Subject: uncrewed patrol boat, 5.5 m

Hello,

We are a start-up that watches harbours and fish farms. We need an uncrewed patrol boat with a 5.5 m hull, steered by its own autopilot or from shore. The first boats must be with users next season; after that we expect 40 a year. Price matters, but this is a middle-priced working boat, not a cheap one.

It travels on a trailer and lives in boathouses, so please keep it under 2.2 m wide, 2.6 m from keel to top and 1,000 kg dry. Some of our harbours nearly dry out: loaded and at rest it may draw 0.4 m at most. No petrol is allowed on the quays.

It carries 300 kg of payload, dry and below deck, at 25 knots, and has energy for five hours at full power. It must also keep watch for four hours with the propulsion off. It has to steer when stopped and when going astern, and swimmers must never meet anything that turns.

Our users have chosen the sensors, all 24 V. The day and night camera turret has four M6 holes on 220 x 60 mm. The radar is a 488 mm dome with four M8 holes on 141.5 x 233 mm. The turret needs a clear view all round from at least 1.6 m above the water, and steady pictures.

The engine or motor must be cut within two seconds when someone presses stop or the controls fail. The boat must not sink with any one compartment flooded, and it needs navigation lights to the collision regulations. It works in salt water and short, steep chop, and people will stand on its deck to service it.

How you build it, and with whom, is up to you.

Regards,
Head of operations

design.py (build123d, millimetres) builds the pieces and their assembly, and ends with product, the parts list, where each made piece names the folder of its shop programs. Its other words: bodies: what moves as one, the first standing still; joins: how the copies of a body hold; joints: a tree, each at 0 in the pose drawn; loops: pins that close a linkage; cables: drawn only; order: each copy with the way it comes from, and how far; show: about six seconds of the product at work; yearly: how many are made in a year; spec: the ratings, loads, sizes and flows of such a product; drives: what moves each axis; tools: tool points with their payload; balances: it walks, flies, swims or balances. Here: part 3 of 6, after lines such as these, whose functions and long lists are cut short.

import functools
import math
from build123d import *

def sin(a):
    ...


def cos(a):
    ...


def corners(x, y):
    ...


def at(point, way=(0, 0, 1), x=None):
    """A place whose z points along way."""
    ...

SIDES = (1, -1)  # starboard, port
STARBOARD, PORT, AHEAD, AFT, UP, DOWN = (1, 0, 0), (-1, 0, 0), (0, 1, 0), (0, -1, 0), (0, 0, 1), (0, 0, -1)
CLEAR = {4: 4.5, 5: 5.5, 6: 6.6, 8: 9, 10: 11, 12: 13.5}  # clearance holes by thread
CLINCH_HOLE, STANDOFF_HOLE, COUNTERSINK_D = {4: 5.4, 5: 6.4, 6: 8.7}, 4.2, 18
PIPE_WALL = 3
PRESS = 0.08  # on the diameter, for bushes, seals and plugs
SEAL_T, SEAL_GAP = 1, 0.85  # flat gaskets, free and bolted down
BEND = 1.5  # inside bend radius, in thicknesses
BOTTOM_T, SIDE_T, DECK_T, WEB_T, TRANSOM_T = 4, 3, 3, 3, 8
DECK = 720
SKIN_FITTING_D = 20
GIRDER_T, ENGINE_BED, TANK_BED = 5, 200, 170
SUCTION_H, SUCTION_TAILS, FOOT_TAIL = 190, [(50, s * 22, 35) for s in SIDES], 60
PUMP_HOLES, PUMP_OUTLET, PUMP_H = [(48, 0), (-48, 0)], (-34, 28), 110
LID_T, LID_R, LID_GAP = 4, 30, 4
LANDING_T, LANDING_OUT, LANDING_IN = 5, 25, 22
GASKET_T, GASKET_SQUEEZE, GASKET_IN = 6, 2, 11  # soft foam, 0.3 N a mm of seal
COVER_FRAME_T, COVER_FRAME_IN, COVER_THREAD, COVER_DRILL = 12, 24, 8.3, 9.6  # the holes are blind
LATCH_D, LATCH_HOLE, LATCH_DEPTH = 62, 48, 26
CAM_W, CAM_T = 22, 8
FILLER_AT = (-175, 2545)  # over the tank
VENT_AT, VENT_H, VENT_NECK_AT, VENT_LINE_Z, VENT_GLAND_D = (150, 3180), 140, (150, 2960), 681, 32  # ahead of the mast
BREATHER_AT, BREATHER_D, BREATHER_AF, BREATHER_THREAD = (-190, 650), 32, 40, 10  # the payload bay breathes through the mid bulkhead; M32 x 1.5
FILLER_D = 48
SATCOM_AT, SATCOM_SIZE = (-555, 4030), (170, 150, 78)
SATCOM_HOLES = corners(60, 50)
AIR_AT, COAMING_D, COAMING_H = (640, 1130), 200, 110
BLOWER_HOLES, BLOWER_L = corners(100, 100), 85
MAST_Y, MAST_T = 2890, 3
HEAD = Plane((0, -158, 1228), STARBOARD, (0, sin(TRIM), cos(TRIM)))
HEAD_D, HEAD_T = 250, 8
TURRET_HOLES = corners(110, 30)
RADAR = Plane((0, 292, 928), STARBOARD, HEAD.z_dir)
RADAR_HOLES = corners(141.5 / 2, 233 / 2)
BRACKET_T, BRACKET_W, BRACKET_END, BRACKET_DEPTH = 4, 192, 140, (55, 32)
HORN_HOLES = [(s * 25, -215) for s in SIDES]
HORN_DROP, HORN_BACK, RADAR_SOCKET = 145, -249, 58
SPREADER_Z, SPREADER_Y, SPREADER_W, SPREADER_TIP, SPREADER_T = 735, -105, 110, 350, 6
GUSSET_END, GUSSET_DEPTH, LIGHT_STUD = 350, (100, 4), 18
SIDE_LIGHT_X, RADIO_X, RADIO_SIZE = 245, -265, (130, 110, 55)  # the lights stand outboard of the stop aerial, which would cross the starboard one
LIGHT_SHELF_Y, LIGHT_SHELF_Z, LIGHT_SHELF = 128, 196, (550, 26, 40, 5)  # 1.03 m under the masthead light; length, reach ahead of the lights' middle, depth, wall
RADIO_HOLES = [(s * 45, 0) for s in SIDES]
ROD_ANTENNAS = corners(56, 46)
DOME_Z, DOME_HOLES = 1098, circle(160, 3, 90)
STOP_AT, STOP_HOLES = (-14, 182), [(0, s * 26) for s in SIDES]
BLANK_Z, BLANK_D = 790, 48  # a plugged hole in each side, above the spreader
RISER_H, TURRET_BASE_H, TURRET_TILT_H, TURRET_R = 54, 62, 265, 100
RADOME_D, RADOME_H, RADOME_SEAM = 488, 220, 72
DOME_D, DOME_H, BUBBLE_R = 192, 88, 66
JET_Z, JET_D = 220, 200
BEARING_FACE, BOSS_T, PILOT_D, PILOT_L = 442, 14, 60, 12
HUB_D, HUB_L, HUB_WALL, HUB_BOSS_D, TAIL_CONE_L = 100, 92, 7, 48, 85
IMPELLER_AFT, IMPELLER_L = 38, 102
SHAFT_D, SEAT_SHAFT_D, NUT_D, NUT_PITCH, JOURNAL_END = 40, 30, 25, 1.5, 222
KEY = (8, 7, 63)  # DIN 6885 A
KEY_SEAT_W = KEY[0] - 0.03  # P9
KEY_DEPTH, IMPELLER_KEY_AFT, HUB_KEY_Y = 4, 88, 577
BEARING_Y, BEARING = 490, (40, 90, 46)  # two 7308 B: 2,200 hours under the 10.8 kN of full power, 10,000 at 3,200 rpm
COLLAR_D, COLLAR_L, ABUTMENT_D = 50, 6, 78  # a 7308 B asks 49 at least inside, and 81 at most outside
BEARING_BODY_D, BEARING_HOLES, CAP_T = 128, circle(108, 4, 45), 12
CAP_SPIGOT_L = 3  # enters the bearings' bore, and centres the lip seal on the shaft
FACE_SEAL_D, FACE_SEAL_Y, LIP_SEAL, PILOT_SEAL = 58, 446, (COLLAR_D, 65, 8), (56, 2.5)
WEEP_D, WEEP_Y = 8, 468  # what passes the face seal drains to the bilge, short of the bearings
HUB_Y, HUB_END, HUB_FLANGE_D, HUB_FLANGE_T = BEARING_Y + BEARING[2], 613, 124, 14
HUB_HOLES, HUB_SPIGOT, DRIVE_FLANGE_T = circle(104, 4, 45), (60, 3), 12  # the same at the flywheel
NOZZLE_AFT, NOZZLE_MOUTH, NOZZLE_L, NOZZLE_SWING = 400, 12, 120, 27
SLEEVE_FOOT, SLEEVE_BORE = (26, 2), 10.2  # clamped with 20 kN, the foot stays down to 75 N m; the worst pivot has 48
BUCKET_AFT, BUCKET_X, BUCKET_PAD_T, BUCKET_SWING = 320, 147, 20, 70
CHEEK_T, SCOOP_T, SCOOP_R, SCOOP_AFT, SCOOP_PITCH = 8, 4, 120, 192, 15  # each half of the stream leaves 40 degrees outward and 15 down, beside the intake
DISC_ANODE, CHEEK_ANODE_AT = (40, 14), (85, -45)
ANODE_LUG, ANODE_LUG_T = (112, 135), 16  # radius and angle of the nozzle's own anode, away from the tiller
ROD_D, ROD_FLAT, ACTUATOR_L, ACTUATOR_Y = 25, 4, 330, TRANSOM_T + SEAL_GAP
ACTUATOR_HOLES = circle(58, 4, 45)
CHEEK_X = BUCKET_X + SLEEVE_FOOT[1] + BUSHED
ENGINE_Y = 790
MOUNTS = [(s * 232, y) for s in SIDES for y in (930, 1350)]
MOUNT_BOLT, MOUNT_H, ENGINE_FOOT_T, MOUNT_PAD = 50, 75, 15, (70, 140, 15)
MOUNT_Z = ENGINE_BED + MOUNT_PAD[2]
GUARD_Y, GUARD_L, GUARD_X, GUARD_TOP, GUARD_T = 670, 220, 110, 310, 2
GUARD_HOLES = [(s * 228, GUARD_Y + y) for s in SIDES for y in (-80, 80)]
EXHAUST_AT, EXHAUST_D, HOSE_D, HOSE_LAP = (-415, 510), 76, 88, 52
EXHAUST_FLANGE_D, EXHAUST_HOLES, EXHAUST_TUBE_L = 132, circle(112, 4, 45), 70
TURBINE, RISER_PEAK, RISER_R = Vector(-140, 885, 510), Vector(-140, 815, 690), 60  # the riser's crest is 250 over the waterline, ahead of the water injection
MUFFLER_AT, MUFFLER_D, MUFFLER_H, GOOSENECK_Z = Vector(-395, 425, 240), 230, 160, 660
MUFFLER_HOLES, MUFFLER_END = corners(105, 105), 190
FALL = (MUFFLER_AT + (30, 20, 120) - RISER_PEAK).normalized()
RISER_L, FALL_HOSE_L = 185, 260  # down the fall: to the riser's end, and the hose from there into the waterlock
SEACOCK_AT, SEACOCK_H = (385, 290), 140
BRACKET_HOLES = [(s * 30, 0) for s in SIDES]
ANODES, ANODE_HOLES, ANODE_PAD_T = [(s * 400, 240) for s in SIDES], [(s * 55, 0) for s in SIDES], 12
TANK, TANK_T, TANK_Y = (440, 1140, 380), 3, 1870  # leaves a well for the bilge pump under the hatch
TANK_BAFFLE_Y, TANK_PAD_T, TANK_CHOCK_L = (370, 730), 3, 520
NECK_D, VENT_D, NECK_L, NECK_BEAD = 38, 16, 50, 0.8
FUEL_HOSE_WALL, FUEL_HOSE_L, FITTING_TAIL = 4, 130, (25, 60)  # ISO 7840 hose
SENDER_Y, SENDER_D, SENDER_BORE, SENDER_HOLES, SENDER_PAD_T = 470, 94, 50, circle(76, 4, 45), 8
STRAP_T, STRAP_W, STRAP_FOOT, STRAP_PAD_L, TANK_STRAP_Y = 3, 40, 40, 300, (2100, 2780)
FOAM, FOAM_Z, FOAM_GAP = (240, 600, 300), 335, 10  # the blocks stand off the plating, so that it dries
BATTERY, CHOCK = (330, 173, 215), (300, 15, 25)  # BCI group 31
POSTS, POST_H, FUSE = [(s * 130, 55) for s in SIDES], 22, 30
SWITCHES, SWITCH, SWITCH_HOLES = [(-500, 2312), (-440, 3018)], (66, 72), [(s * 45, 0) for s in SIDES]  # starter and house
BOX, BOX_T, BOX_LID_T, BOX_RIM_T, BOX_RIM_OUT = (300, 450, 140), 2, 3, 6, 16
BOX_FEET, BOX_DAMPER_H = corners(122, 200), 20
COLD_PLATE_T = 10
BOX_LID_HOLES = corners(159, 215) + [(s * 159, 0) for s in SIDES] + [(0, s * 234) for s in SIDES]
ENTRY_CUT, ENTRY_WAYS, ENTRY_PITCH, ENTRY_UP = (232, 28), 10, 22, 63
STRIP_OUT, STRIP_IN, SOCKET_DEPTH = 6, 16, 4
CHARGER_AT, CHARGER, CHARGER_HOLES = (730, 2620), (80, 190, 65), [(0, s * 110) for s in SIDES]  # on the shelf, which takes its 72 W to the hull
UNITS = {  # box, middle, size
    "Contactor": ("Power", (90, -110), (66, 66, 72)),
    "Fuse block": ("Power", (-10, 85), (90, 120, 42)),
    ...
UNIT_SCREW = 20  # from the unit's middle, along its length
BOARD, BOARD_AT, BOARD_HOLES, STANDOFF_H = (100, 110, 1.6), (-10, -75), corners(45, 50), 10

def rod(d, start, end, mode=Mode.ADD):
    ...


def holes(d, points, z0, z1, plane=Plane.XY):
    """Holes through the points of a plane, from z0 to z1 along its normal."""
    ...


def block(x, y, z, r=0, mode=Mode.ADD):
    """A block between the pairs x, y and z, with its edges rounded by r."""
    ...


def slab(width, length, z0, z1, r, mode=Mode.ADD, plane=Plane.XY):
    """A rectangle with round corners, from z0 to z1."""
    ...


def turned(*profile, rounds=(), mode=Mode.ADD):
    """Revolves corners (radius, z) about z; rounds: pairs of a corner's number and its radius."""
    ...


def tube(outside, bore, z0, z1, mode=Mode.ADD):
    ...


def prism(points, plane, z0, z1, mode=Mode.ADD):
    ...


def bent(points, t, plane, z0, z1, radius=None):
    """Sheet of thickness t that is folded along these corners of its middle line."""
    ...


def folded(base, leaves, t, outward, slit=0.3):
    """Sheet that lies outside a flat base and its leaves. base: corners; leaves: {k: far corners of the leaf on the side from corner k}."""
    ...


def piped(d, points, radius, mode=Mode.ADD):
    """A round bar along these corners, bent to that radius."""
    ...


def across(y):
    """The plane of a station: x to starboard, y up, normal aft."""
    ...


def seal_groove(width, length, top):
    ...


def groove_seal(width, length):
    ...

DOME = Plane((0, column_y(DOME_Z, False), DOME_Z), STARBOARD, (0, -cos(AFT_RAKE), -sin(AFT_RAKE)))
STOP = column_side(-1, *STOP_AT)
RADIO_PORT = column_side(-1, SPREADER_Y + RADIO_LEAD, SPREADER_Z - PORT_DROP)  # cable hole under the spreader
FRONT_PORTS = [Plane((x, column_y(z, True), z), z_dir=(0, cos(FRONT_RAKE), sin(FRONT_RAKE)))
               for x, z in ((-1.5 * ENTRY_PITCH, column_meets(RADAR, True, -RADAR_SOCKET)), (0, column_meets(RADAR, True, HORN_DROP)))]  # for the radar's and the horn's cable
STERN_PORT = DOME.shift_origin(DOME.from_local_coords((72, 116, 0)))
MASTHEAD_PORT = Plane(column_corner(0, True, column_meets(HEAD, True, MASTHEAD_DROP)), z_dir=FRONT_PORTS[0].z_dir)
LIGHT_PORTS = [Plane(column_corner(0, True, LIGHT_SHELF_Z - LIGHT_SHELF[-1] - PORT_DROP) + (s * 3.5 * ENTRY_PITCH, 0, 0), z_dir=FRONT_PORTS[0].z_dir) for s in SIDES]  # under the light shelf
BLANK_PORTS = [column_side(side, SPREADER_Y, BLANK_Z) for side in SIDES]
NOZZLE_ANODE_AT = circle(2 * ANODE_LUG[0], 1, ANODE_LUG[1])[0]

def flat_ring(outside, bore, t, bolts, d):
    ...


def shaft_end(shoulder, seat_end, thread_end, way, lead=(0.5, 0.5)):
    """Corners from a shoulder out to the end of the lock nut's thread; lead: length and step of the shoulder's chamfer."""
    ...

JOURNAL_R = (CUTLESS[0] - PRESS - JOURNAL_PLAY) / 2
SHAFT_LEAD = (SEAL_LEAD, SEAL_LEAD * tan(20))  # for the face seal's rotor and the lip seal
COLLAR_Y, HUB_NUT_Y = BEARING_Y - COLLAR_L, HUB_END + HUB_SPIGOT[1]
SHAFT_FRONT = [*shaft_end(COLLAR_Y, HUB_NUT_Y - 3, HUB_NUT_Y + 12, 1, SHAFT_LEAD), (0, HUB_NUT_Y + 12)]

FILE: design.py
SHAFT_TAIL = [*shaft_end(-IMPELLER_AFT, 3 - IMPELLER_AFT - IMPELLER_L, -12 - IMPELLER_AFT - IMPELLER_L, -1)[:-1], (JOURNAL_R, -12 - IMPELLER_AFT - IMPELLER_L), (JOURNAL_R, 1 - JOURNAL_END), (JOURNAL_R - 1, -JOURNAL_END), (0, -JOURNAL_END)]
KEY_PLACES = (-IMPELLER_KEY_AFT, HUB_KEY_Y)


def key_seat(z):
    return Plane((SEAT_SHAFT_D / 2 - KEY_DEPTH, 0, z), UP, STARBOARD)


def make_jet_shaft():
    with BuildPart() as part:
        turned(*SHAFT_TAIL[::-1], *SHAFT_FRONT)
        for z in KEY_PLACES:
            with BuildSketch(key_seat(z)):
                SlotOverall(KEY[2], KEY_SEAT_W)
            extrude(amount=KEY[1], mode=Mode.SUBTRACT)
    return part.part


KEYWAY_TOP = SEAT_SHAFT_D / 2 + 3.3


def keyed_bore(z0, z1):
    holes(SEAT_SHAFT_D + 0.04, [(0, 0)], z0, z1)
    block((0, KEYWAY_TOP), (-KEY[0] / 2, KEY[0] / 2), (z0, z1), mode=Mode.SUBTRACT)


def make_bearing_sleeve():  # slides off the shaft with the bearings; its collar takes the thrust from the shaft's shoulder, at 80 MPa with the nut's load
    bore, seat, end = SEAT_SHAFT_D / 2 + 0.02, BEARING[0] / 2 + 0.005, HUB_Y - 1  # the seat is k5
    with BuildPart() as part:
        turned((bore + 0.5, COLLAR_Y), (COLLAR_D / 2, COLLAR_Y), (COLLAR_D / 2, BEARING_Y), (seat, BEARING_Y), (seat, end - 1), (seat - 1, end), (bore, end), (bore, COLLAR_Y + 0.5))
    return part.part


PILOT_GROOVE = (BEARING_FACE - 7.5, BEARING_FACE - 4.1)
BEARING_END = HUB_Y + CAP_SPIGOT_L


def make_bearing_housing():
    face, pilot, body, way = BEARING_FACE, PILOT_D / 2 - 0.02, BEARING_BODY_D / 2, SHAFT_D / 2 + 2
    tip, seat, root = face - PILOT_L, BEARING[1] / 2 - 0.005, PILOT_SEAL[0] / 2  # the seat is K7
    with BuildPart() as part:
        turned((way, tip), (pilot - 1, tip), (pilot, tip + 1), (pilot, PILOT_GROOVE[0]), (root, PILOT_GROOVE[0]), (root, PILOT_GROOVE[1]), (pilot, PILOT_GROOVE[1]), (pilot, face), (body, face),
               (body, BEARING_END), (seat + 0.5, BEARING_END), (seat, BEARING_END - 0.5), (seat, BEARING_Y), (ABUTMENT_D / 2, BEARING_Y), (ABUTMENT_D / 2, FACE_SEAL_Y + 14), (FACE_SEAL_D / 2 + 2, FACE_SEAL_Y + 14),
               (FACE_SEAL_D / 2, FACE_SEAL_Y + 11), (FACE_SEAL_D / 2, FACE_SEAL_Y), (way, FACE_SEAL_Y))
        holes(CLEAR[8], BEARING_HOLES, face, BEARING_END)
        rod(WEEP_D, (0, 0, WEEP_Y), (0, body, WEEP_Y), Mode.SUBTRACT)
    return part.part


def make_bearing_cap():
    r, seal, spigot = BEARING_BODY_D / 2, LIP_SEAL[1] / 2, BEARING[1] / 2 - 0.03  # the spigot is f7
    with BuildPart() as part:
        turned((ABUTMENT_D / 2, 0), (spigot - 0.5, 0), (spigot, 0.5), (spigot, CAP_SPIGOT_L), (r, CAP_SPIGOT_L), (r, CAP_T - 1), (r - 1, CAP_T),
               (LIP_SEAL[0] / 2 + 1, CAP_T), (LIP_SEAL[0] / 2 + 1, LIP_SEAL[2] + 2), (seal, LIP_SEAL[2] + 2), (seal, 1.5), (seal + 0.5, 1), (ABUTMENT_D / 2, 1))
        holes(CLEAR[8], BEARING_HOLES, CAP_SPIGOT_L, CAP_T)
    return part.part

def make_coupling_hub():
    neck, flange, spigot = COLLAR_D / 2, HUB_END - HUB_FLANGE_T, HUB_SPIGOT[0] / 2 - 0.02
    with BuildPart() as part:
        turned((0, HUB_Y), (neck - SHAFT_LEAD[1], HUB_Y), (neck, HUB_Y + SHAFT_LEAD[0]), (neck, HUB_Y + 18), (30, HUB_Y + 18), (30, flange), (HUB_FLANGE_D / 2, flange), (HUB_FLANGE_D / 2, HUB_END),
               (spigot, HUB_END), (spigot, HUB_NUT_Y - 0.5), (spigot - 0.5, HUB_NUT_Y), (0, HUB_NUT_Y))
        keyed_bore(HUB_Y, HUB_NUT_Y)
        holes(10, HUB_HOLES, flange, HUB_END)
    return part.part


def make_coupling_guard():
    low, top, foot = ENGINE_BED + GUARD_T / 2, GUARD_TOP - GUARD_T / 2, GUARD_HOLES[0][0] + 20
    with BuildPart() as part:
        bent([(-foot, low), (-GUARD_X, low), (-GUARD_X, top), (GUARD_X, top), (GUARD_X, low), (foot, low)], GUARD_T, across(GUARD_Y), -GUARD_L / 2, GUARD_L / 2)
        holes(CLEAR[6], GUARD_HOLES, ENGINE_BED, ENGINE_BED + GUARD_T)
    return part.part


# ================================================================ fuel tank, straps and boxes


def make_tank_shell():
    x, t = (TANK[0] - TANK_T) / 2, TANK_T
    with BuildPart() as part:
        bent([(-x, TANK[2] - t), (-x, t / 2), (x, t / 2), (x, TANK[2] - t)], t, across(0), -TANK[1], 0)
    return part.part


def tank_wall(openings, corner):
    width, height = TANK[0] - 2 * TANK_T, TANK[2] - 2 * TANK_T
    with BuildPart() as part:
        with BuildSketch(across(0)):
            with Locations((0, TANK[2] / 2)):
                Rectangle(width, height)
            corner(vertices())
            for place, d in openings:
                with Locations(place):
                    Circle(d / 2, mode=Mode.SUBTRACT)
        extrude(amount=-TANK_T)
    return part.part


def tight_corners(points):
    fillet(points.group_by(Axis.Y)[0], BEND * TANK_T)


def make_tank_front():
    return tank_wall([], tight_corners)


def make_tank_back():
    return tank_wall([], tight_corners)


def make_tank_baffle():
    return tank_wall([((s * 100, TANK[2] / 2), 110) for s in SIDES], lambda points: chamfer(points, 35))


def make_tank_top():
    with BuildPart() as part:
        Box(TANK[0], TANK[1], TANK_T, align=(Align.CENTER, Align.MIN, Align.MIN))
        holes(SENDER_BORE, [(0, SENDER_Y)], 0, TANK_T)
        for (x, y), d in ((FILLER_AT, NECK_D), (VENT_NECK_AT, VENT_D)):
            holes(d - 2 * PIPE_WALL, [(x, y - TANK_Y)], 0, TANK_T)
    return part.part


def neck(d):  # its bead keeps the hose on
    r, bore, bead = d / 2, d / 2 - PIPE_WALL, d / 2 + NECK_BEAD
    with BuildPart() as part:
        turned((bore, 0), (r, 0), (r, NECK_L - 8), (bead, NECK_L - 7), (bead, NECK_L - 4), (r - 0.5, NECK_L), (bore, NECK_L))
    return part.part


def make_filler_neck():
    return neck(NECK_D)


def make_vent_neck():
    return neck(VENT_D)


def make_sender_pad():
    return flat_ring(SENDER_D + 16, SENDER_BORE, SENDER_PAD_T, SENDER_HOLES, 5)


def make_tank_pad():
    with BuildPart() as part:
        slab(44, TANK[1] - 40, 0, TANK_PAD_T, 5)
    return part.part


def strap(width, height, gap):
    x, low, top = (width + STRAP_T) / 2 + gap, STRAP_T / 2, height + GASKET_T - GASKET_SQUEEZE + STRAP_T / 2
    foot = width / 2 + STRAP_FOOT
    with BuildPart() as part:
        bent([(-foot, low), (-x, low), (-x, top), (x, top), (x, low), (foot, low)], STRAP_T, across(0), -STRAP_W / 2, STRAP_W / 2)
        holes(CLEAR[6], [(s * (foot - 12), 0) for s in SIDES], 0, STRAP_T)
    return part.part


def make_tank_strap():
    return strap(TANK[0], TANK[2] + TANK_PAD_T, BEND * STRAP_T)


def make_battery_strap():
    return strap(BATTERY[0], BATTERY[2], 1)


def make_strap_pad():  # takes up the height's tolerance, and keeps the steel off the tank
    with BuildPart() as part:
        slab(STRAP_PAD_L, STRAP_W, 0, GASKET_T, 5)
    return part.part


BOX_WALLS = [Plane((0, -BOX[1] / 2, ENTRY_UP), STARBOARD, AFT), Plane((0, BOX[1] / 2, ENTRY_UP), STARBOARD, AHEAD), Plane((-BOX[0] / 2, 0, ENTRY_UP), AHEAD, PORT)]


def unit_screws(box):
    return [(x, y + s * UNIT_SCREW) for home, (x, y), _ in UNITS.values() if home == box for s in SIDES]


BOARD_BOLTS = [(BOARD_AT[0] + x, BOARD_AT[1] + y) for x, y in BOARD_HOLES]


def box_tray(name):
    floor = [(x, y, 0) for x, y in corners(BOX[0] / 2, BOX[1] / 2)]
    top = [(x, y, BOX[2]) for x, y, _ in floor]
    with BuildPart() as part:
        folded(floor, {k: (top[k], top[(k + 1) % 4]) for k in range(4)}, BOX_T, DOWN)  # the four corners are welded shut
        for wall in BOX_WALLS:
            slab(*ENTRY_CUT, -1, BOX_T + 1, 6, Mode.SUBTRACT, wall)
        holes(CLEAR[6], BOX_FEET, -BOX_T, 0)
        holes(CLEAR[4], unit_screws(name), -BOX_T, 0)
        if name == "Power":
            holes(STANDOFF_HOLE, BOARD_BOLTS, -BOX_T, 0)
    return part.part


def make_power_box():
    return box_tray("Power")


def make_control_box():
    return box_tray("Control")


def box_seat(t, feet):
    with BuildPart() as part:
        slab(*BOX[:2], 0, t, 10)
        holes(feet, BOX_FEET, 0, t)
        holes(12, unit_screws("Control"), 0, t)  # room for the screws' heads
    return part.part


def make_cold_plate():  # leads the control box's 59 W through the floors to the bottom plating, 2 W/K: 46 C with the bay at 40 and the sea at 25
    return box_seat(COLD_PLATE_T, 6)


def make_heat_pad():
    return box_seat(SEAL_T, CLEAR[6])


BOX_LID, BOX_LID_R = (BOX[0] + 2 * BOX_RIM_OUT, BOX[1] + 2 * BOX_RIM_OUT), 12


def make_box_rim():  # its screws stand outside the box's walls
    with BuildPart() as part:
        slab(*BOX_LID, 0, BOX_RIM_T, BOX_LID_R)
        slab(BOX_LID[0] - 2 * COVER_FRAME_IN, BOX_LID[1] - 2 * COVER_FRAME_IN, 0, BOX_RIM_T, 8, Mode.SUBTRACT)
        seal_groove(*BOX_LID, BOX_RIM_T)
        holes(4, BOX_LID_HOLES, 0, BOX_RIM_T)
    return part.part


def make_box_gasket():
    return groove_seal(*BOX_LID)


def make_box_lid():
    with BuildPart() as part:
        slab(*BOX_LID, 0, BOX_LID_T, BOX_LID_R)
        holes(CLEAR[4], BOX_LID_HOLES, 0, BOX_LID_T)
    return part.part


def make_stop_board():
    with BuildPart() as part:
        Box(*BOARD, align=(Align.CENTER, Align.CENTER, Align.MIN))
        holes(3.2, BOARD_HOLES, 0, BOARD[2])
    return part.part


# ================================================================ standard parts

AF = {4: 7, 5: 8, 6: 10, 8: 13, 10: 16, 12: 18, 16: 24, 20: 30, 32: 41}  # across flats


def hexagon(af, z0, z1, mode=Mode.ADD):
    with BuildSketch(Plane.XY.offset(z0)) as sketch:
        RegularPolygon(af / 2, 6, major_radius=False)
    extrude(sketch.sketch, z1 - z0, mode=mode)


def make_cap_screw(d, length):  # ISO 4762
    with BuildPart() as part:
        rod({3: 5.5, 4: 7, 5: 8.5, 6: 10, 8: 13, 10: 16, 12: 18}[d], (0, 0, 0), (0, 0, d))
        rod(d, (0, 0, -length), (0, 0, 0))
        hexagon(0.8 * d, 0.45 * d, d, Mode.SUBTRACT)
    return part.part


def make_button_screw(d, length):  # ISO 7380
    r, high = {4: 3.8, 5: 4.75, 6: 5.25}[d], 0.55 * d
    with BuildPart() as part:
        turned((0, -length), (d / 2, -length), (d / 2, 0), (r, 0), (r, 0.15 * high), (0.85 * r, 0.5 * high), (0.42 * r, high), (0, high))
        hexagon(0.6 * d, 0.3 * high, high, Mode.SUBTRACT)
    return part.part


def make_countersunk_screw(d, length):  # ISO 10642
    with BuildPart() as part:
        turned((0, -length), (d / 2, -length), (d / 2, -0.62 * d), (1.12 * d, 0), (0, 0))
        hexagon(0.6 * d, -0.4 * d, 0, Mode.SUBTRACT)
    return part.part


def make_bolt(d, length):  # ISO 4017
    with BuildPart() as part:
        hexagon(AF[d], 0, {6: 4, 8: 5.3, 10: 6.4, 12: 7.5}[d])
        rod(d, (0, 0, -length), (0, 0, 0))
    return part.part


def make_stud(d, length):
    with BuildPart() as part:
        rod(d, (0, 0, -length), (0, 0, 0))
    return part.part


def make_nut(d, high):  # ISO 4035 and ISO 7040
    with BuildPart() as part:
        hexagon(AF[d], 0, high)
        holes(d, [(0, 0)], 0, high)
    return part.part


def make_ring(outside, bore, high):  # washers, seals, bearing rings, hoses
    with BuildPart() as part:
        tube(outside, bore, 0, high)
    return part.part


def make_clinch_nut(d):
    body, high = {4: (7.9, 2), 5: (8.7, 2), 6: (11, 4)}[d]
    with BuildPart() as part:
        turned((d / 2, -0.9), (CLINCH_HOLE[d] / 2, -0.9), (CLINCH_HOLE[d] / 2, 0), (body / 2, 0), (body / 2, high), (d / 2, high))
    return part.part


def make_o_ring(bore, cord):
    with BuildPart() as part:
        Torus((bore + cord) / 2, cord / 2)
    return part.part


def make_key():
    with BuildPart() as part:
        with BuildSketch():
            SlotOverall(KEY[2], KEY[0])
        extrude(amount=KEY[1])
    return part.part


def make_slotted_nut(d, outside, high):  # KM lock nut; back nut of a filler or latch
    with BuildPart() as part:
        tube(outside, d, 0, high)
        with PolarLocations(outside / 2, 4):
            Box(4, 5, 2 * high, mode=Mode.SUBTRACT)
    return part.part


def make_damper(d, high, thread, stud):
    with BuildPart() as part:
        turned((0, 0), (d / 2, 0), (d / 2, 3), (d / 2 - 3, high / 2), (d / 2, high - 3), (d / 2, high), (thread / 2, high), (thread / 2, high + stud), (0, high + stud))
        holes(thread, [(0, 0)], 0, 11)
    return part.part


# ================================================================ bought units: drive


def make_impeller():  # left-handed, for an engine that turns anticlockwise seen from aft; the cambered blades are drawn as plain helices
    with BuildPart() as part:
        with BuildSketch():
            with Locations((JET_D / 4 + 12, 0)):
                Rectangle(JET_D / 2 - 16, 15)
        blade = Solid.extrude_linear_with_rotation(part.pending_faces.pop(), (0, 0, 0), (0, 0, IMPELLER_L - 14), -135).translate((0, 0, 7))
        add([blade.rotate(Axis.Z, 120 * k) for k in range(3)])
        rod(JET_D - 1, (0, 0, 0), (0, 0, IMPELLER_L), Mode.INTERSECT)
        turned((0, 0), (HUB_D / 2, 0), (24, IMPELLER_L - 3), (21, IMPELLER_L), (0, IMPELLER_L))
        keyed_bore(0, IMPELLER_L)
    return part.part


def make_drive_shaft():  # two joints and a slip spline let the engine move on its mounts; drawn straight and in one
    half, flange, recess = (ENGINE_Y - HUB_END) / 2, HUB_FLANGE_D / 2, HUB_SPIGOT[1] + 1
    end = [(0, 20), (24, 20), (24, recess), (HUB_SPIGOT[0] / 2, recess), (HUB_SPIGOT[0] / 2, 0), (flange, 0), (flange, DRIVE_FLANGE_T), (40, DRIVE_FLANGE_T), (40, 48), (32, 54), (34, 60), (24, 66), (26, 72), (18, 78)]
    with BuildPart() as part:
        turned(*end, *((r, 2 * half - z) for r, z in end[::-1]))
        holes(CLEAR[10], HUB_HOLES, 0, 2 * half)
    return part.part


def make_flywheel():  # with its torsional damper and output flange
    spigot, flange = HUB_SPIGOT[0] / 2 - 0.02, HUB_FLANGE_D / 2
    with BuildPart() as part:
        turned((0, -HUB_SPIGOT[1]), (spigot, -HUB_SPIGOT[1]), (spigot, 0), (flange, 0), (flange, 22), (140, 22), (140, 60), (30, 60), (30, 110), (0, 110))
        holes(10, HUB_HOLES, 0, 18)
    return part.part


ENGINE_PORTS = {  # terminals and hose tails, from the middle of the flywheel's face
    "starter plus": (-215, 240, 165), "starter minus": (-215, 200, 165), "alternator": (150, 590, 230), "controller": (210, 300, 165),
    "raw water": (170, 20, 150), "fuel in": (10, 40, 200), "fuel out": (11, 620, 370),
}
ENGINE = Vector(0, ENGINE_Y, JET_Z)


def make_engine():
    foot, turbine, peak = MOUNT_Z + MOUNT_H - JET_Z, TURBINE - ENGINE, RISER_PEAK - ENGINE
    riser = [turbine, (peak.X, peak.Y, turbine.Z), peak]
    with BuildPart() as part:
        rod(320, (0, 10, 0), (0, 95, 0))  # flywheel housing, closed aft
        block((-130, 130), (90, 620), (-70, 230), 14)  # crankcase
        block((-95, 95), (120, 600), (-160, -50), 18)  # sump
        block((-110, 110), (95, 615), (215, 335), 8)  # head
        block((-88, 88), (100, 620), (320, 400), 22)  # valve cover
        rod(50, (-35, 520, 395), (-35, 520, 415))  # oil cap
        for y in range(180, 560, 110):
            rod(26, (25, y, 395), (25, y, 412))  # injectors
        block((-214, -100), (190, 590), (215, 345), 28)  # heat exchanger and wet manifold
        rod(56, (-157, 500, 340), (-157, 500, 368))  # pressure cap
        rod(148, turbine - (0, 5, 0), turbine + (0, 100, 0))
        piped(EXHAUST_D + 14, [*riser, peak + FALL * (RISER_L - HOSE_LAP - 4)], RISER_R)  # jacketed riser, with a vented loop on its water injection
        rod(EXHAUST_D, peak + FALL * (RISER_L - HOSE_LAP - 8), peak + FALL * RISER_L)
        rod(60, (-60, 130, 365), (120, 130, 340))  # air pipe
        rod(148, (140, 15, 300), (140, 175, 300))  # air filter
        block((100, 214), (215, 520), (235, 335), 14)  # charge air cooler
        block((125, 210), (230, 400), (110, 220), 6)  # controller
        rod(130, (150, 500, 165), (150, 640, 165))  # alternator
        rod(90, (-170, 100, 160), (-170, 290, 160))  # starter
        rod(86, (-165, 370, 20), (-165, 370, 150))  # oil filter
        block((-40, 60), (40, 100), (150, 235), 8)  # fuel pump
        rod(84, (170, 20, 150), (170, 110, 150))  # raw water pump
        block((90, 170), (70, 105), (110, 180))
        block((-105, 105), (615, 650), (-60, 300), 14)  # timing case
        for x, z, d in ((0, 0, 150), (0, 190, 110), (150, 165, 60)):
            rod(d, (x, 635, z), (x, 678, z))  # pulleys
        for x, y in MOUNTS:
            block(sorted((math.copysign(120, x), x + math.copysign(18, x))), (y - ENGINE_Y - 30, y - ENGINE_Y + 30), (foot, foot + ENGINE_FOOT_T))
        holes(CLEAR[12], [(x, y - ENGINE_Y) for x, y in MOUNTS], foot, foot + ENGINE_FOOT_T)
        rod(HUB_FLANGE_D + 2, (0, 0, 0), (0, 20, 0), Mode.SUBTRACT)
        rod(290, (0, 18, 0), (0, 65, 0), Mode.SUBTRACT)
        rod(60.1, (0, 0, 0), (0, 110.2, 0), Mode.SUBTRACT)
        piped(EXHAUST_D - 6, [*riser, peak + FALL * (RISER_L + 1)], RISER_R, Mode.SUBTRACT)
    return part.part


def make_engine_mount():
    with BuildPart() as part:
        slab(50, 2 * MOUNT_BOLT + 30, 0, 5, 12)
        turned((0, 5), (25, 5), (23, 50), (6, 50), (6, MOUNT_H + 36), (0, MOUNT_H + 36), rounds=[(2, 8)])
        hexagon(24, MOUNT_H - 12, MOUNT_H)  # levelling nut
        holes(CLEAR[10], [(0, s * MOUNT_BOLT) for s in SIDES], 0, 5)
    return part.part


FALL_HOSE_AT = RISER_L - HOSE_LAP


def make_muffler():  # holds all the water that the hoses can send back; its gooseneck keeps a following sea out
    r, inlet = MUFFLER_D / 2, RISER_PEAK + FALL * (FALL_HOSE_AT + FALL_HOSE_L - HOSE_LAP) - MUFFLER_AT
    x, top, low, end = EXHAUST_AT[0] - MUFFLER_AT.X, GOOSENECK_Z - MUFFLER_AT.Z, EXHAUST_AT[1] - MUFFLER_AT.Z, MUFFLER_END - MUFFLER_AT.Y
    neck = [(x, -20, 30), (x, -20, top), (x, -125, top), (x, -125, low), (x, end, low)]
    with BuildPart() as part:
        slab(MUFFLER_D + 10, MUFFLER_D + 10, 0, STRAP_T, 12)
        turned((0, 0), (r, 0), (r, MUFFLER_H), (0, MUFFLER_H), rounds=[(2, 30)])
        rod(EXHAUST_D, inlet, inlet + FALL * 190)
        turned((0, 4), (r - 4, 4), (r - 4, MUFFLER_H - 4), (0, MUFFLER_H - 4), rounds=[(2, 26)], mode=Mode.SUBTRACT)
        rod(EXHAUST_D - 6, inlet, inlet + FALL * 190, Mode.SUBTRACT)
        piped(EXHAUST_D, neck, 48)
        piped(EXHAUST_D - 6, neck, 48, Mode.SUBTRACT)
        holes(CLEAR[6], MUFFLER_HOLES, 0, STRAP_T)
    return part.part


def make_exhaust_outlet():
    r = EXHAUST_D / 2
    with BuildPart() as part:
        turned((r - 2, -EXHAUST_TUBE_L), (r, -EXHAUST_TUBE_L), (r, 0), (EXHAUST_FLANGE_D / 2, 0), (EXHAUST_FLANGE_D / 2, 4), (r, 4), (r, 30), (r - 2, 30))
        holes(CLEAR[6], EXHAUST_HOLES, 0, 4)
        rod(8, (-14, r, 30), (14, r, 30))
        with Locations(Location((0, r, 31), (-25, 0, 0)) * Pos(0, -r)):
            Cylinder(r, 2)  # flap, blown ajar
    return part.part


def make_hose_clamp(hose, width, screw):
    with BuildPart() as part:
        tube(hose + 2, hose - 0.4, -width / 2, width / 2)
        rod(screw, (-1.3 * screw, (hose + screw) / 2, 0), (1.3 * screw, (hose + screw) / 2, 0))
    return part.part


PISTON_L, PISTON_D = 30, 36


def piston_z(stroke):
    """Where the screw's nut lies in the case, as drawn."""
    return 20 + stroke[1]


def make_actuator(stroke):
    with BuildPart() as part:
        slab(68, 68, 0, 14, 8)
        slab(54, 54, 14, ACTUATOR_L, 8)
        block((-31, 31), (-31, 90), (ACTUATOR_L - 55, ACTUATOR_L + 10), 8)  # gears and position sensor
        rod(58, (0, 58, ACTUATOR_L - 190), (0, 58, ACTUATOR_L - 50))  # motor
        holes(ROD_D + 0.1, [(0, 0)], 0, 25)
        holes(PISTON_D + 0.2, [(0, 0)], 20, piston_z(stroke) + PISTON_L - stroke[0])
        holes(6, ACTUATOR_HOLES, 0, 14)
    return part.part


def make_actuator_rod(stroke, eye):
    tip = -eye - ACTUATOR_Y
    with BuildPart() as part:
        rod(ROD_D, (0, 0, tip - 14), (0, 0, piston_z(stroke)))
        rod(PISTON_D, (0, 0, piston_z(stroke)), (0, 0, piston_z(stroke) + PISTON_L))
        block((-20, 20), (ROD_FLAT, 20), (tip - 20, tip + 22), mode=Mode.SUBTRACT)
        rod(10, (0, -20, tip), (0, 20, tip), Mode.SUBTRACT)
    return part.part


def make_sea_intake():
    with BuildPart() as part:
        turned((12, -BOTTOM_T - 5), (30, -BOTTOM_T - 5), (36, -BOTTOM_T), (16.5, -BOTTOM_T), (16.5, 26), (12, 26))
        face = -BOTTOM_T - 5
        prism([(-28, face + 0.5), (30, face + 0.5), (30, face - 18), (-28, face - 2)], Plane.XZ, -18, 18)  # scoop, open ahead
        prism([(-14, face + 1), (31, face + 1), (31, face - 15), (-14, face - 3)], Plane.XZ, -15, 15, Mode.SUBTRACT)
    return part.part


def make_seacock():
    with BuildPart() as part:
        turned((16.5, 0), (38, 0), (38, 8), (24, 12), (24, 30), (30, 40), (30, 70), (20, 80), (20, 100), (12.5, 100), (12.5, SEACOCK_H), (10, SEACOCK_H), (10, 30), (16.5, 30))
        rod(14, (-25, 0, 55), (-44, 0, 55))
        block((-45, -40), (-10, 10), (45, 150), 2)  # lever, open
    return part.part


FILTER_HEAD, EAR_T = -37, 6


def make_filter(d, length):
    """Raw water strainer or fuel separator: z stands off the panel, and head and bowl hang from the screws along -y."""
    with BuildPart() as part:
        block((-42, 42), (FILTER_HEAD, 12), (0, EAR_T))
        block((-45, 45), (FILTER_HEAD - 22, FILTER_HEAD + 22), (0, d + 20), 5)
        rod(d, (0, FILTER_HEAD - length, d / 2 + 12), (0, FILTER_HEAD, d / 2 + 12))
        holes(CLEAR[6], BRACKET_HOLES, 0, EAR_T)
    return part.part


def make_extinguisher():
    with BuildPart() as part:
        add(Solid.make_cylinder(52, 260, Plane((0, -280, 62), z_dir=AHEAD)))
        fillet(part.edges().filter_by(GeomType.CIRCLE), 30)
        block((-42, 42), (-200, 12), (0, EAR_T))
        block((-42, 42), (-200, -80), (0, 30), 3)  # cradle
        rod(28, (0, -25, 62), (0, 30, 62))  # heat bulb and pressure switch
        holes(CLEAR[6], BRACKET_HOLES, 0, EAR_T)
    return part.part


def make_bilge_pump():
    with BuildPart() as part:
        slab(116, 60, 0, 5, 14)
        turned((0, 5), (38, 5), (38, 50), (30, 58), (30, PUMP_H), (0, PUMP_H), rounds=[(4, 8)])
        rod(19, (*PUMP_OUTLET, 12), (*PUMP_OUTLET, PUMP_H - 20))
        holes(CLEAR[5], PUMP_HOLES, 0, 5)
    return part.part


def make_suction_pump():  # stands dry, and draws from the foot at the bulkhead
    with BuildPart() as part:
        slab(116, 60, 0, 5, 14)
        turned((0, 5), (38, 5), (38, 70), (30, 78), (30, SUCTION_H), (0, SUCTION_H), rounds=[(4, 8)])
        for x, y, z in SUCTION_TAILS:
            rod(19, (0, y, z), (x, y, z))
        holes(CLEAR[5], PUMP_HOLES, 0, 5)
    return part.part


def make_suction_foot():  # open on both sides, with no mesh and nothing that moves
    with BuildPart() as part:
        slab(116, 60, 0, 5, 14)
        slab(56, 44, 5, 22, 8)
        rod(19, (0, 0, 22), (0, 0, FOOT_TAIL))
        block((-18, 18), (-30, 30), (2, 16), mode=Mode.SUBTRACT)
        holes(15, [(0, 0)], 2, FOOT_TAIL)
        holes(CLEAR[5], PUMP_HOLES, 0, 5)
    return part.part


def make_skin_fitting():
    r = SKIN_FITTING_D / 2
    with BuildPart() as part:
        turned((7, -45), (r - 0.5, -45), (r - 0.5, -18), (r, -18), (r, SIDE_T), (22, SIDE_T), (20, SIDE_T + 4), (7, SIDE_T + 4))
    return part.part


def make_drain_plug():  # sleeve and plug are drawn as one, shut
    r = SKIN_FITTING_D / 2
    with BuildPart() as part:
        turned((7, -18), (r, -18), (r, 0), (16, 0), (16, 3), (0, 3), (0, -10), (7, -10))
        hexagon(17, 3, 10)
    return part.part


def make_disc_anode():
    d, high = DISC_ANODE
    with BuildPart() as part:
        turned((CLEAR[8] / 2, 0), (d / 2, 0), (d / 2 - 2, high), (8, high), (8, high - 6), (CLEAR[8] / 2, high - 6), rounds=[(2, 4)])
    return part.part


def make_anode():
    with BuildPart() as part:
        block((-75, 75), (-32, 32), (0, 22), 5)
        holes(CLEAR[8], ANODE_HOLES, 0, 22)
        holes(22, ANODE_HOLES, 10, 22)
    return part.part


def make_sender():
    with BuildPart() as part:
        turned((0, 20 - TANK[2]), (8, 20 - TANK[2]), (8, 0), (SENDER_D / 2, 0), (SENDER_D / 2, 5), (26, 5), (26, 12), (0, 12))
        block((-44, 44), (-18, 18), (10, 42), 4)
        holes(CLEAR[5], SENDER_HOLES, 0, 5)
    return part.part


def make_blower():  # blows along +z, past the motor's struts; either flange mounts it
    half = BLOWER_L / 2
    with BuildPart() as part:
        for z in (-half, half - 8):
            slab(226, 226, z, z + 8, 16)
        rod(COAMING_D - 4, (0, 0, -half), (0, 0, half))
        tube(COAMING_D - 10, 76, -half, half, Mode.SUBTRACT)
        with Locations((0, 0, -5)), PolarLocations(COAMING_D / 4 + 16, 5):
            Box(62, 2, 55, rotation=(55, 0, 0))
        with Locations((0, 0, half - 4)), PolarLocations(0, 2, 45, 180):
            Box(COAMING_D - 8, 6, 8)
        holes(5, BLOWER_HOLES, -half, half)
    return part.part


def make_shutter():  # lets air pass along +z; its two flaps are drawn open, as the blower holds them
    d = COAMING_D - 2 * PIPE_WALL
    with BuildPart() as part:
        with BuildSketch(Plane.XZ):
            with Locations((0, -40)):
                Circle(d / 2 - 6)
            Rectangle(d, 80, mode=Mode.INTERSECT)
            with Locations((0, -40)):
                Rectangle(d - 2, 6, align=(Align.CENTER, Align.MIN))
        extrude(amount=2, both=True)
        tube(d - 0.2, d - 4, -COAMING_H / 2 + 5, COAMING_H / 2 - 5)
    return part.part


def make_foam_block():
    with BuildPart() as part:
        Box(*FOAM, align=(Align.MAX, Align.CENTER, Align.MIN))
    return part.part


# ================================================================ bought units: electrics


def make_battery():
    with BuildPart() as part:
        block((-BATTERY[0] / 2, BATTERY[0] / 2), (-BATTERY[1] / 2, BATTERY[1] / 2), (0, BATTERY[2]), 6)
        for x, y in POSTS:
            rod(20, (x, y, BATTERY[2] - 1), (x, y, BATTERY[2] + POST_H))
        holes(8, POSTS[:1], BATTERY[2] + POST_H - 14, BATTERY[2] + POST_H)
    return part.part


def make_terminal_fuse():
    with BuildPart() as part:
        block((-FUSE / 2, FUSE / 2), (-FUSE / 2, FUSE / 2), (0, FUSE), 3)
        stud(8, 11)
    return part.part


def make_battery_switch():
    side, high = SWITCH
    with BuildPart() as part:
        slab(112, 40, 0, STRAP_T, 10)
        block((-side / 2, side / 2), (-side / 2, side / 2), (0, high), 4)
        rod(48, (0, 0, high - 1), (0, 0, high + 6))
        block((-24, 24), (-6, 6), (high, high + 22), 4)  # knob, on
        holes(CLEAR[6], SWITCH_HOLES, 0, STRAP_T)
    return part.part


def way(k):
    """Where the way k of an entry plate lies from its middle."""
    return (k - (ENTRY_WAYS - 1) / 2) * ENTRY_PITCH


def make_entry_plate():  # the membranes that shut each way round its cable are left out
    with BuildPart() as part:
        slab(ENTRY_CUT[0] + 18, ENTRY_CUT[1] + 16, 0, 6, 10)
        slab(ENTRY_CUT[0] - 0.4, ENTRY_CUT[1] - 0.4, -7, 0, 6)
        holes(17, [(way(k), 0) for k in range(ENTRY_WAYS)], -7, 6)
    return part.part


def make_sleeve(outside, bore, rim=9):
    with BuildPart() as part:
        turned((bore / 2, -rim), (outside / 2, -rim), (outside / 2, 0), (outside / 2 + rim, 0), (outside / 2 + rim, rim / 2), (bore / 2 + 2, 1.3 * rim), (bore / 2, 1.3 * rim))
    return part.part


def make_strip(ways):
    """A row of sockets in a box's wall; the plugs are pushed on from outside, and need no turning."""
    with BuildPart() as part:
        slab(ENTRY_CUT[0] + 18, ENTRY_CUT[1] + 16, 0, STRIP_OUT, 10)
        slab(ENTRY_CUT[0] - 0.4, ENTRY_CUT[1] - 0.4, -STRIP_IN, 0, 6)
        for k, d in ways.items():
            holes(d, [(way(k), 0)], STRIP_OUT - SOCKET_DEPTH, STRIP_OUT)
    return part.part


def make_charger():
    width, length, high = CHARGER
    with BuildPart() as part:
        slab(width, length + 50, 0, STRAP_T, 8)
        block((-width / 2, width / 2), (-length / 2, length / 2), (0, high))
        with Locations((0, 0, high)), GridLocations(width / 7, 0, 6, 1):
            Box(6, length, 40, mode=Mode.SUBTRACT)
        holes(CLEAR[6], CHARGER_HOLES, 0, STRAP_T)
    return part.part


def make_unit(name, fins=0):
    width, length, high = UNITS[name][2]
    with BuildPart() as part:
        block((-width / 2, width / 2), (-length / 2, length / 2), (0, high), 4)
        if fins:
            with Locations((0, 0, high)), GridLocations(width / (fins + 1), 0, fins, 1):
                Box(5, length - 70, 24, mode=Mode.SUBTRACT)
        holes(4, [(0, s * UNIT_SCREW) for s in SIDES], 0, 10)
    return part.part


# ================================================================ bought units: on deck


def make_latch():
    with BuildPart() as part:
        turned((0, -LATCH_DEPTH), (LATCH_HOLE / 2, -LATCH_DEPTH), (LATCH_HOLE / 2, 0), (LATCH_D / 2, 0), (LATCH_D / 2 - 2, 2.5), (19, 2.5), (19, -8), (0, -8))
        block((-20, 20), (-4, 4), (-9, 2))  # grip
        holes(8, [(0, 0)], -LATCH_DEPTH, -12)
    return part.part


def make_latch_cam(inset):
    reach, top = inset - LANDING_IN, -(LID_T + GASKET_T - GASKET_SQUEEZE + LANDING_T)
    with BuildPart() as part:
        block((-12, reach + 16), (-CAM_W / 2, CAM_W / 2), (-LATCH_DEPTH - CAM_T, -LATCH_DEPTH))
        rod(14, (reach + 9, 0, -LATCH_DEPTH), (reach + 9, 0, top))
        rod(8, (0, 0, -LATCH_DEPTH), (0, 0, -14))
    return part.part


def make_mooring_ring():
    with BuildPart() as part:
        turned((0, -24), (10, -24), (10, 0), (46, 0), (44, 6), (38, 6), (38, 2), (0, 2))
        with Locations((0, 0, 5)):
            Torus(27, 4.5)
        block((-9, 9), (18, 38), (1, 12), 2)
    return part.part


def deck_fitting(hose, end=FITTING_TAIL[1]):
    r, tail, body = FILLER_D / 2, hose / 2, FITTING_TAIL[0]
    turned((tail - 3, -end), (tail, -end), (tail, -body), (r, -body), (r, 0), (43, 0), (41, 4), (29, 4), (29, 2), (28, 2), (28, 6), (0, 6), (0, -6), (tail - 3, -6))
    block((-18, 18), (-3, 3), (2, 6), mode=Mode.SUBTRACT)


def make_filler():
    with BuildPart() as part:
        deck_fitting(NECK_D)
    return part.part


def make_tank_vent():  # breathes under a hood, on a standpipe
    r, foot, top = FILLER_D / 2, -FITTING_TAIL[0], VENT_H
    with BuildPart() as part:
        turned((10, foot), (r, foot), (r, 0), (43, 0), (41, 4), (16, 4), (16, top - 4), (31, top - 4), (31, top - 50), (34, top - 50), (34, top), (0, top), (0, top - 4), (10, top - 4), rounds=[(10, 6)])
        with Locations((0, 0, top - 16)):
            Box(34, 14, 16, mode=Mode.SUBTRACT)  # air ways under the hood
    return part.part


ELBOW_DROP, ELBOW_TAIL, ELBOW_THREAD = DECK - FITTING_TAIL[0] - VENT_LINE_Z, 45, 12


def make_vent_elbow():
    with BuildPart() as part:
        rod(20, (0, 0, 0), (0, 0, ELBOW_THREAD))
        block((-12, 12), (-12, 12), (-ELBOW_DROP - 12, 0), 2)
        rod(VENT_D, (0, 0, -ELBOW_DROP), (0, -ELBOW_TAIL, -ELBOW_DROP))
        rod(VENT_D - 4, (0, 0, -ELBOW_DROP), (0, -ELBOW_TAIL, -ELBOW_DROP), Mode.SUBTRACT)
        holes(VENT_D - 2, [(0, 0)], -ELBOW_DROP - 8, ELBOW_THREAD)
    return part.part


def make_deck_port():  # for fighting a fire or pumping out, with the hatch shut
    with BuildPart() as part:
        deck_fitting(FILLER_D - 4, FITTING_TAIL[0] + 3)
    return part.part


def make_mushroom():
    r = FILLER_D / 2
    with BuildPart() as part:
        turned((r - 4, -25), (r, -25), (r, 0), (40, 0), (40, 4), (r, 4), (r, 47), (46, 47), (46, 18), (50, 18), (50, 52), (0, 52), (0, 47), (r - 4, 47), rounds=[(10, 10)])
        with Locations((0, 0, 37)), PolarLocations(0, 2, angular_range=180):
            Box(FILLER_D + 2, 22, 16, mode=Mode.SUBTRACT)  # air ways under the cap
    return part.part


def make_breather():  # passes air and no water; its membrane and O-ring are left out
    with BuildPart() as part:
        hexagon(BREATHER_AF, 0, 8)
        rod(BREATHER_AF - 2, (0, 0, 8), (0, 0, 18))
        rod(BREATHER_D, (0, 0, -BREATHER_THREAD), (0, 0, 0))
        holes(BREATHER_D - 8, [(0, 0)], -BREATHER_THREAD, 15)
        with Locations((0, 0, 12)), PolarLocations(0, 2, angular_range=180):
            Box(BREATHER_AF, 12, 4, mode=Mode.SUBTRACT)  # air ways under the cap
    return part.part


def make_hand_screw():
    with BuildPart() as part:
        turned((0, -18), (4, -18), (4, 0), (10, 0), (9, 12), (0, 12))
        block((-11, 11), (-30, 30), (8, 24), 5)
    return part.part


def stud(d, length):
    """The threaded foot of a light or antenna."""
    rod(d, (0, 0, -length), (0, 0, 1))


def make_tracker():
    with BuildPart() as part:
        with BuildSketch(Plane.XZ):
            with BuildLine():
                Polyline((-46, 48), (-46, 0), (52, 0), (52, 14))
                ThreePointArc((52, 14), (8, 54), (-46, 48))
            make_face()
        extrude(amount=55, both=True)
        fillet([e for e in part.edges() if e.center().Z > 1], 8)
        stud(16, 18)
    return part.part


def make_puck(d, high):
    with BuildPart() as part:
        turned((0, 0), (d / 2, 0), (d / 2 - 2, high), (0, high), rounds=[(2, min(0.4 * d, 0.6 * high))])
        stud(16, 18)
    return part.part


def make_small_antenna():
    with BuildPart() as part:
        slab(84, 84, 0, 42, 14)
        fillet(part.edges().group_by(Axis.Z)[-1], 12)
        stud(16, 18)
    return part.part


def make_stop_aerial():
    with BuildPart() as part:
        turned((0, 0), (16, 0), (14, 25), (5, 35), (4, 170), (0, 170), rounds=[(4, 3)])
        stud(16, 18)
    return part.part


def make_satcom():
    with BuildPart() as part:
        slab(*SATCOM_SIZE[:2], 0, SATCOM_SIZE[2], 16)
        fillet(part.edges().group_by(Axis.Z)[-1], 12)
        slab(SATCOM_SIZE[0] + 22, SATCOM_SIZE[1] + 22, 0, 14, 22)
        holes(5, SATCOM_HOLES, 0, 12)
    return part.part


# ================================================================ bought units: on the mast


def make_turret_riser():
    with BuildPart() as part:
        turned((40, 0), (124, 0), (124, 8), (112, RISER_H), (40, RISER_H))
        holes(6, TURRET_HOLES, 0, 14)
    return part.part


def make_turret_base():
    top = RISER_H + TURRET_BASE_H
    with BuildPart() as part:
        turned((0, RISER_H), (111, RISER_H), (107, top), (45, top), (45, top + 22), (55, top + 22), (55, top + 30), (0, top + 30))  # the spindle carries bearing and slip ring
    return part.part


BALL_R, BALL_W, TRUNNION_D, TURRET_PANEL = TURRET_R - 4, 126, 40, (132, 165)

def make_turret_yoke():
    low = RISER_H + TURRET_BASE_H
    with BuildPart() as part:
        with BuildSketch(Plane.XZ):
            with BuildLine():
                Polyline((0, TURRET_TILT_H + TURRET_R), (0, low + 30.2), (55.2, low + 30.2), (55.2, low + 21.9), (45.05, low + 21.9), (45.05, low + 0.5), (108, low + 0.5), (104, low + 22), (TURRET_R, TURRET_TILT_H))
                CenterArc((0, TURRET_TILT_H), TURRET_R, 0, 90)
            make_face()
        revolve()
        slot = (-BALL_W / 2 - 1, BALL_W / 2 + 1)
        with BuildPart(Plane.XY.offset(TURRET_TILT_H), mode=Mode.SUBTRACT):  # room for the ball, and the slot that it looks out of
            Sphere(BALL_R + 1, rotation=(0, 90, 0))
            Box(BALL_W + 2, 300, 300, mode=Mode.INTERSECT)
        block(slot, (0, 120), (TURRET_TILT_H - 70, TURRET_TILT_H + 120), mode=Mode.SUBTRACT)
        block(slot, (-30, 120), (TURRET_TILT_H, TURRET_TILT_H + 120), mode=Mode.SUBTRACT)
        with Locations((0, 0, TURRET_TILT_H)):
            Cylinder(TRUNNION_D / 2 + 0.05, BALL_W + 26, rotation=(0, 90, 0), mode=Mode.SUBTRACT)
        for angle in (200, 340, 20, 160):
            rod(12, (98 * cos(angle), 98 * sin(angle), low + 50), (110 * cos(angle), 110 * sin(angle), low + 50), Mode.SUBTRACT)  # screw recesses
        with BuildPart(mode=Mode.SUBTRACT):  # the sunk back panel
            slab(*TURRET_PANEL, 45, 120, 28, plane=Plane((0, 0, low + 52 + TURRET_PANEL[1] / 2), STARBOARD, AFT))
            turned((0, low), (102.5, low), (TURRET_R - 1.5, TURRET_TILT_H), (TURRET_R - 1.5, TURRET_TILT_H + TURRET_R - 1.5), (0, TURRET_TILT_H + TURRET_R - 1.5), rounds=[(3, TURRET_R - 2)], mode=Mode.SUBTRACT)
        slab(34, 18, 92, 120, 8, Mode.SUBTRACT, Plane((0, 0, low + 54), STARBOARD, AFT))  # breather
    return part.part


TURRET_WINDOWS = [((-20, 0), 54), ((31, 0), 36)]  # thermal and daylight


def make_turret_ball():
    with BuildPart() as part:
        Sphere(BALL_R, rotation=(0, 90, 0))
        block((-BALL_W / 2, BALL_W / 2), (-120, 80), (-120, 120), mode=Mode.INTERSECT)
        rod(TRUNNION_D, (-BALL_W / 2 - 12.8, 0, 0), (BALL_W / 2 + 12.8, 0, 0))
        for place, d in TURRET_WINDOWS:
            holes(d, [place], -80, -74, Plane.XZ)
    return part.part


def make_window(d):
    with BuildPart() as part:
        rod(d - 0.1, (0, 74, 0), (0, 77, 0))
    return part.part


def make_radome_pan():
    r = RADOME_D / 2
    with BuildPart() as part:
        turned((0, 0), (165, 0), (r - 6, RADOME_SEAM - 28), (r, RADOME_SEAM), (r - 4, RADOME_SEAM), (r - 10, RADOME_SEAM - 25), (160, 26), (45, 26), (45, 62), (15, 62), (15, 84), (22, 84), (22, 90), (0, 90))
        holes(8, RADAR_HOLES, 0, 22)
    return part.part


def make_radome_cover():
    r = RADOME_D / 2
    with BuildPart() as part:
        turned((r, RADOME_SEAM), (r - 12, RADOME_H - 14), (0, RADOME_H), (0, RADOME_H - 4), (r - 16, RADOME_H - 18), (r - 4, RADOME_SEAM), rounds=[(1, 70), (4, 66)])
    return part.part


def make_radar_array():
    with BuildPart() as part:
        turned((15.05, 63), (38, 63), (38, 100), (0, 100), (0, 90.2), (22.2, 90.2), (22.2, 83.9), (15.05, 83.9))
        block((-205, 205), (10, 34), (96, 165), 4)
        block((-70, 70), (-70, 12), (96, 150), 6)
    return part.part


def make_dome_body():
    r = DOME_D / 2
    with BuildPart() as part:
        turned((0, 0), (r, 0), (r, 52), (r - 2, 52), (r - 2, 54), (r, 54), (r - 8, DOME_H), (BUBBLE_R, DOME_H), (BUBBLE_R, 50), (BUBBLE_R - 3, 50), (BUBBLE_R - 3, 14), (12, 14), (12, 34), (18, 34), (18, 38), (0, 38), rounds=[(6, 8)])
        holes(CLEAR[5], DOME_HOLES, 0, DOME_H)
        holes(10, DOME_HOLES, DOME_H - 13, DOME_H)
    return part.part


def make_dome_bubble():
    with BuildPart() as part:
        turned((BUBBLE_R, 50), (BUBBLE_R, DOME_H + BUBBLE_R), (0, DOME_H + BUBBLE_R), (0, DOME_H + BUBBLE_R - 2), (BUBBLE_R - 2, DOME_H + BUBBLE_R - 2), (BUBBLE_R - 2, 50), rounds=[(1, BUBBLE_R - 0.5), (4, BUBBLE_R - 2.5)])
    return part.part


def make_dome_platform():
    with BuildPart() as part:
        turned((12.05, 24), (58, 24), (58, 30), (24, 30), (24, 44), (0, 44), (0, 38.2), (18.2, 38.2), (18.2, 33.9), (12.05, 33.9))
        for side in SIDES:
            block(sorted((side * 28, side * 36)), (-14, 14), (29, DOME_H))
            rod(50, (side * 26, 0, DOME_H), (side * 48, 0, DOME_H))  # pan and tilt motors
        rod(10.1, (-36.2, 0, DOME_H), (36.2, 0, DOME_H), Mode.SUBTRACT)
    return part.part


def make_dome_camera():
    with BuildPart() as part:
        block((-24, 24), (-22, 22), (-26, 24), 5)
        tube(36, 26, 23, 48)
        rod(10, (-36, 0, 0), (36, 0, 0))
    return part.part


def make_horn():
    with BuildPart() as part:
        turned((0, 0), (42, 0), (42, 65), (30, 75), (52, 130), (93, 195), (93, 203), (88, 203), (47, 132), (22, 90), (22, 165), (0, 180), rounds=[(1, 12), (4, 150), (8, 150)])
        block((-38, 38), (30, HORN_DROP - BRACKET_T), (22, 46), 3)
        holes(6, [(x, 34) for x, _ in HORN_HOLES], BRACKET_T - HORN_DROP, BRACKET_T - HORN_DROP + 14, Plane.XZ)
    return part.part


def make_radio():
    with BuildPart() as part:
        block((-RADIO_SIZE[0] / 2, RADIO_SIZE[0] / 2), (-RADIO_SIZE[1] / 2, RADIO_SIZE[1] / 2), (0, RADIO_SIZE[2]), 3)
        for x, high in ((-12, 24), (14, 14)):
            rod(14, (x, 0, RADIO_SIZE[2] - 1), (x, 0, RADIO_SIZE[2] + high))  # knobs
        holes(8, ROD_ANTENNAS, RADIO_SIZE[2] - 12, RADIO_SIZE[2])
        holes(5, RADIO_HOLES, 0, 12)
    return part.part


def make_rod_antenna():
    with BuildPart() as part:
        turned((0, -10), (4, -10), (4, 0), (7.5, 0), (7.5, 26), (6, 32), (6, 185), (0, 185), rounds=[(6, 4)])
    return part.part


def make_light(width, length, high):
    with BuildPart() as part:
        slab(width, length, 0, high, 10)
        fillet(part.edges().group_by(Axis.Z)[-1], 5)
        stud(12, LIGHT_STUD)
    return part.part


def make_blank():
    r = (BLANK_D + PRESS) / 2
    with BuildPart() as part:
        turned((0, -MAST_T), (r - 3, -MAST_T), (r - 3, -8), (r, -8), (r, 0), (r + 7, 0), (r + 6, 6), (r - 3, 6), (r - 4, 0), (0, 0))
    return part.part


def make_stop_button():
    with BuildPart() as part:
        turned((0, 0), (34, 0), (34, 6), (14, 6), (14, 12), (20, 12), (20, 22), (0, 24), rounds=[(6, 5)])
        holes(CLEAR[4], STOP_HOLES, 0, 6)
    return part.part


# ================================================================ places


def jet(aft, x=0, z=JET_Z):
    return at((x, -aft, z), AFT, STARBOARD)


def shaft(y):
    return at((0, y, JET_Z), AHEAD, STARBOARD)


def spread(frame, points, z=0, under=False):
    """A place at each point of a frame; under turns it over."""
    return [frame * Pos(x, y, z) * Rot(180 * under, 0, 0) for x, y in points]


def on_deck(points, z=0, under=False):
    return spread(Pos(0, 0, DECK), points, z, under)


def behind(y, x, z):
    return at((x, y, z), AFT, STARBOARD)


ORIGIN = Location()
MAST = Pos(0, MAST_Y, DECK)
TURRET = MAST * HEAD.offset(HEAD_T).location
BALL = TURRET * Pos(0, 0, TURRET_TILT_H)
RADOME = MAST * RADAR.location
DOME_SEAT, STOP_SEAT = (MAST * plane.offset(MAST_T).location for plane in (DOME, STOP))
SIDE_GROMMETS, FRONT_GROMMETS = ([MAST * plane.offset(MAST_T).location for plane in ports] for ports in ([*LIGHT_PORTS, RADIO_PORT, STERN_PORT, MASTHEAD_PORT], FRONT_PORTS))
BLANKS = [MAST * plane.offset(MAST_T).location for plane in BLANK_PORTS]
SPREADER_TOP = MAST * Pos(0, SPREADER_Y, SPREADER_Z + SPREADER_T)
LIGHT_SHELF_TOP = MAST * Pos(0, LIGHT_SHELF_Y, LIGHT_SHELF_Z)
GUSSETS = [MAST * Pos(0, SPREADER_Y, SPREADER_Z) * Rot(0, 0, 180) * Pos(0, s * (SPREADER_W / 2 - MAST_T)) for s in SIDES]
SIDE_LIGHTS = [(s * SIDE_LIGHT_X, 0) for s in SIDES]
RADIO = SPREADER_TOP * Pos(RADIO_X, 0)
BUCKET = at((0, -BUCKET_AFT, JET_Z), PORT, AFT) * Rot(0, 0, BUCKET_SWING + SCOOP_PITCH)
SCOOPS = BUCKET * at((0, 0, 0), AHEAD, UP)
DISC_ANODES = [*(BUCKET * at((*CHEEK_ANODE_AT, s * (CHEEK_X + CHEEK_T)), (0, 0, s)) for s in SIDES), jet(NOZZLE_AFT) * Pos(*NOZZLE_ANODE_AT, NOZZLE_MOUTH + ANODE_LUG_T)]
ON_FOOT = Pos(0, 0, SLEEVE_FOOT[1])
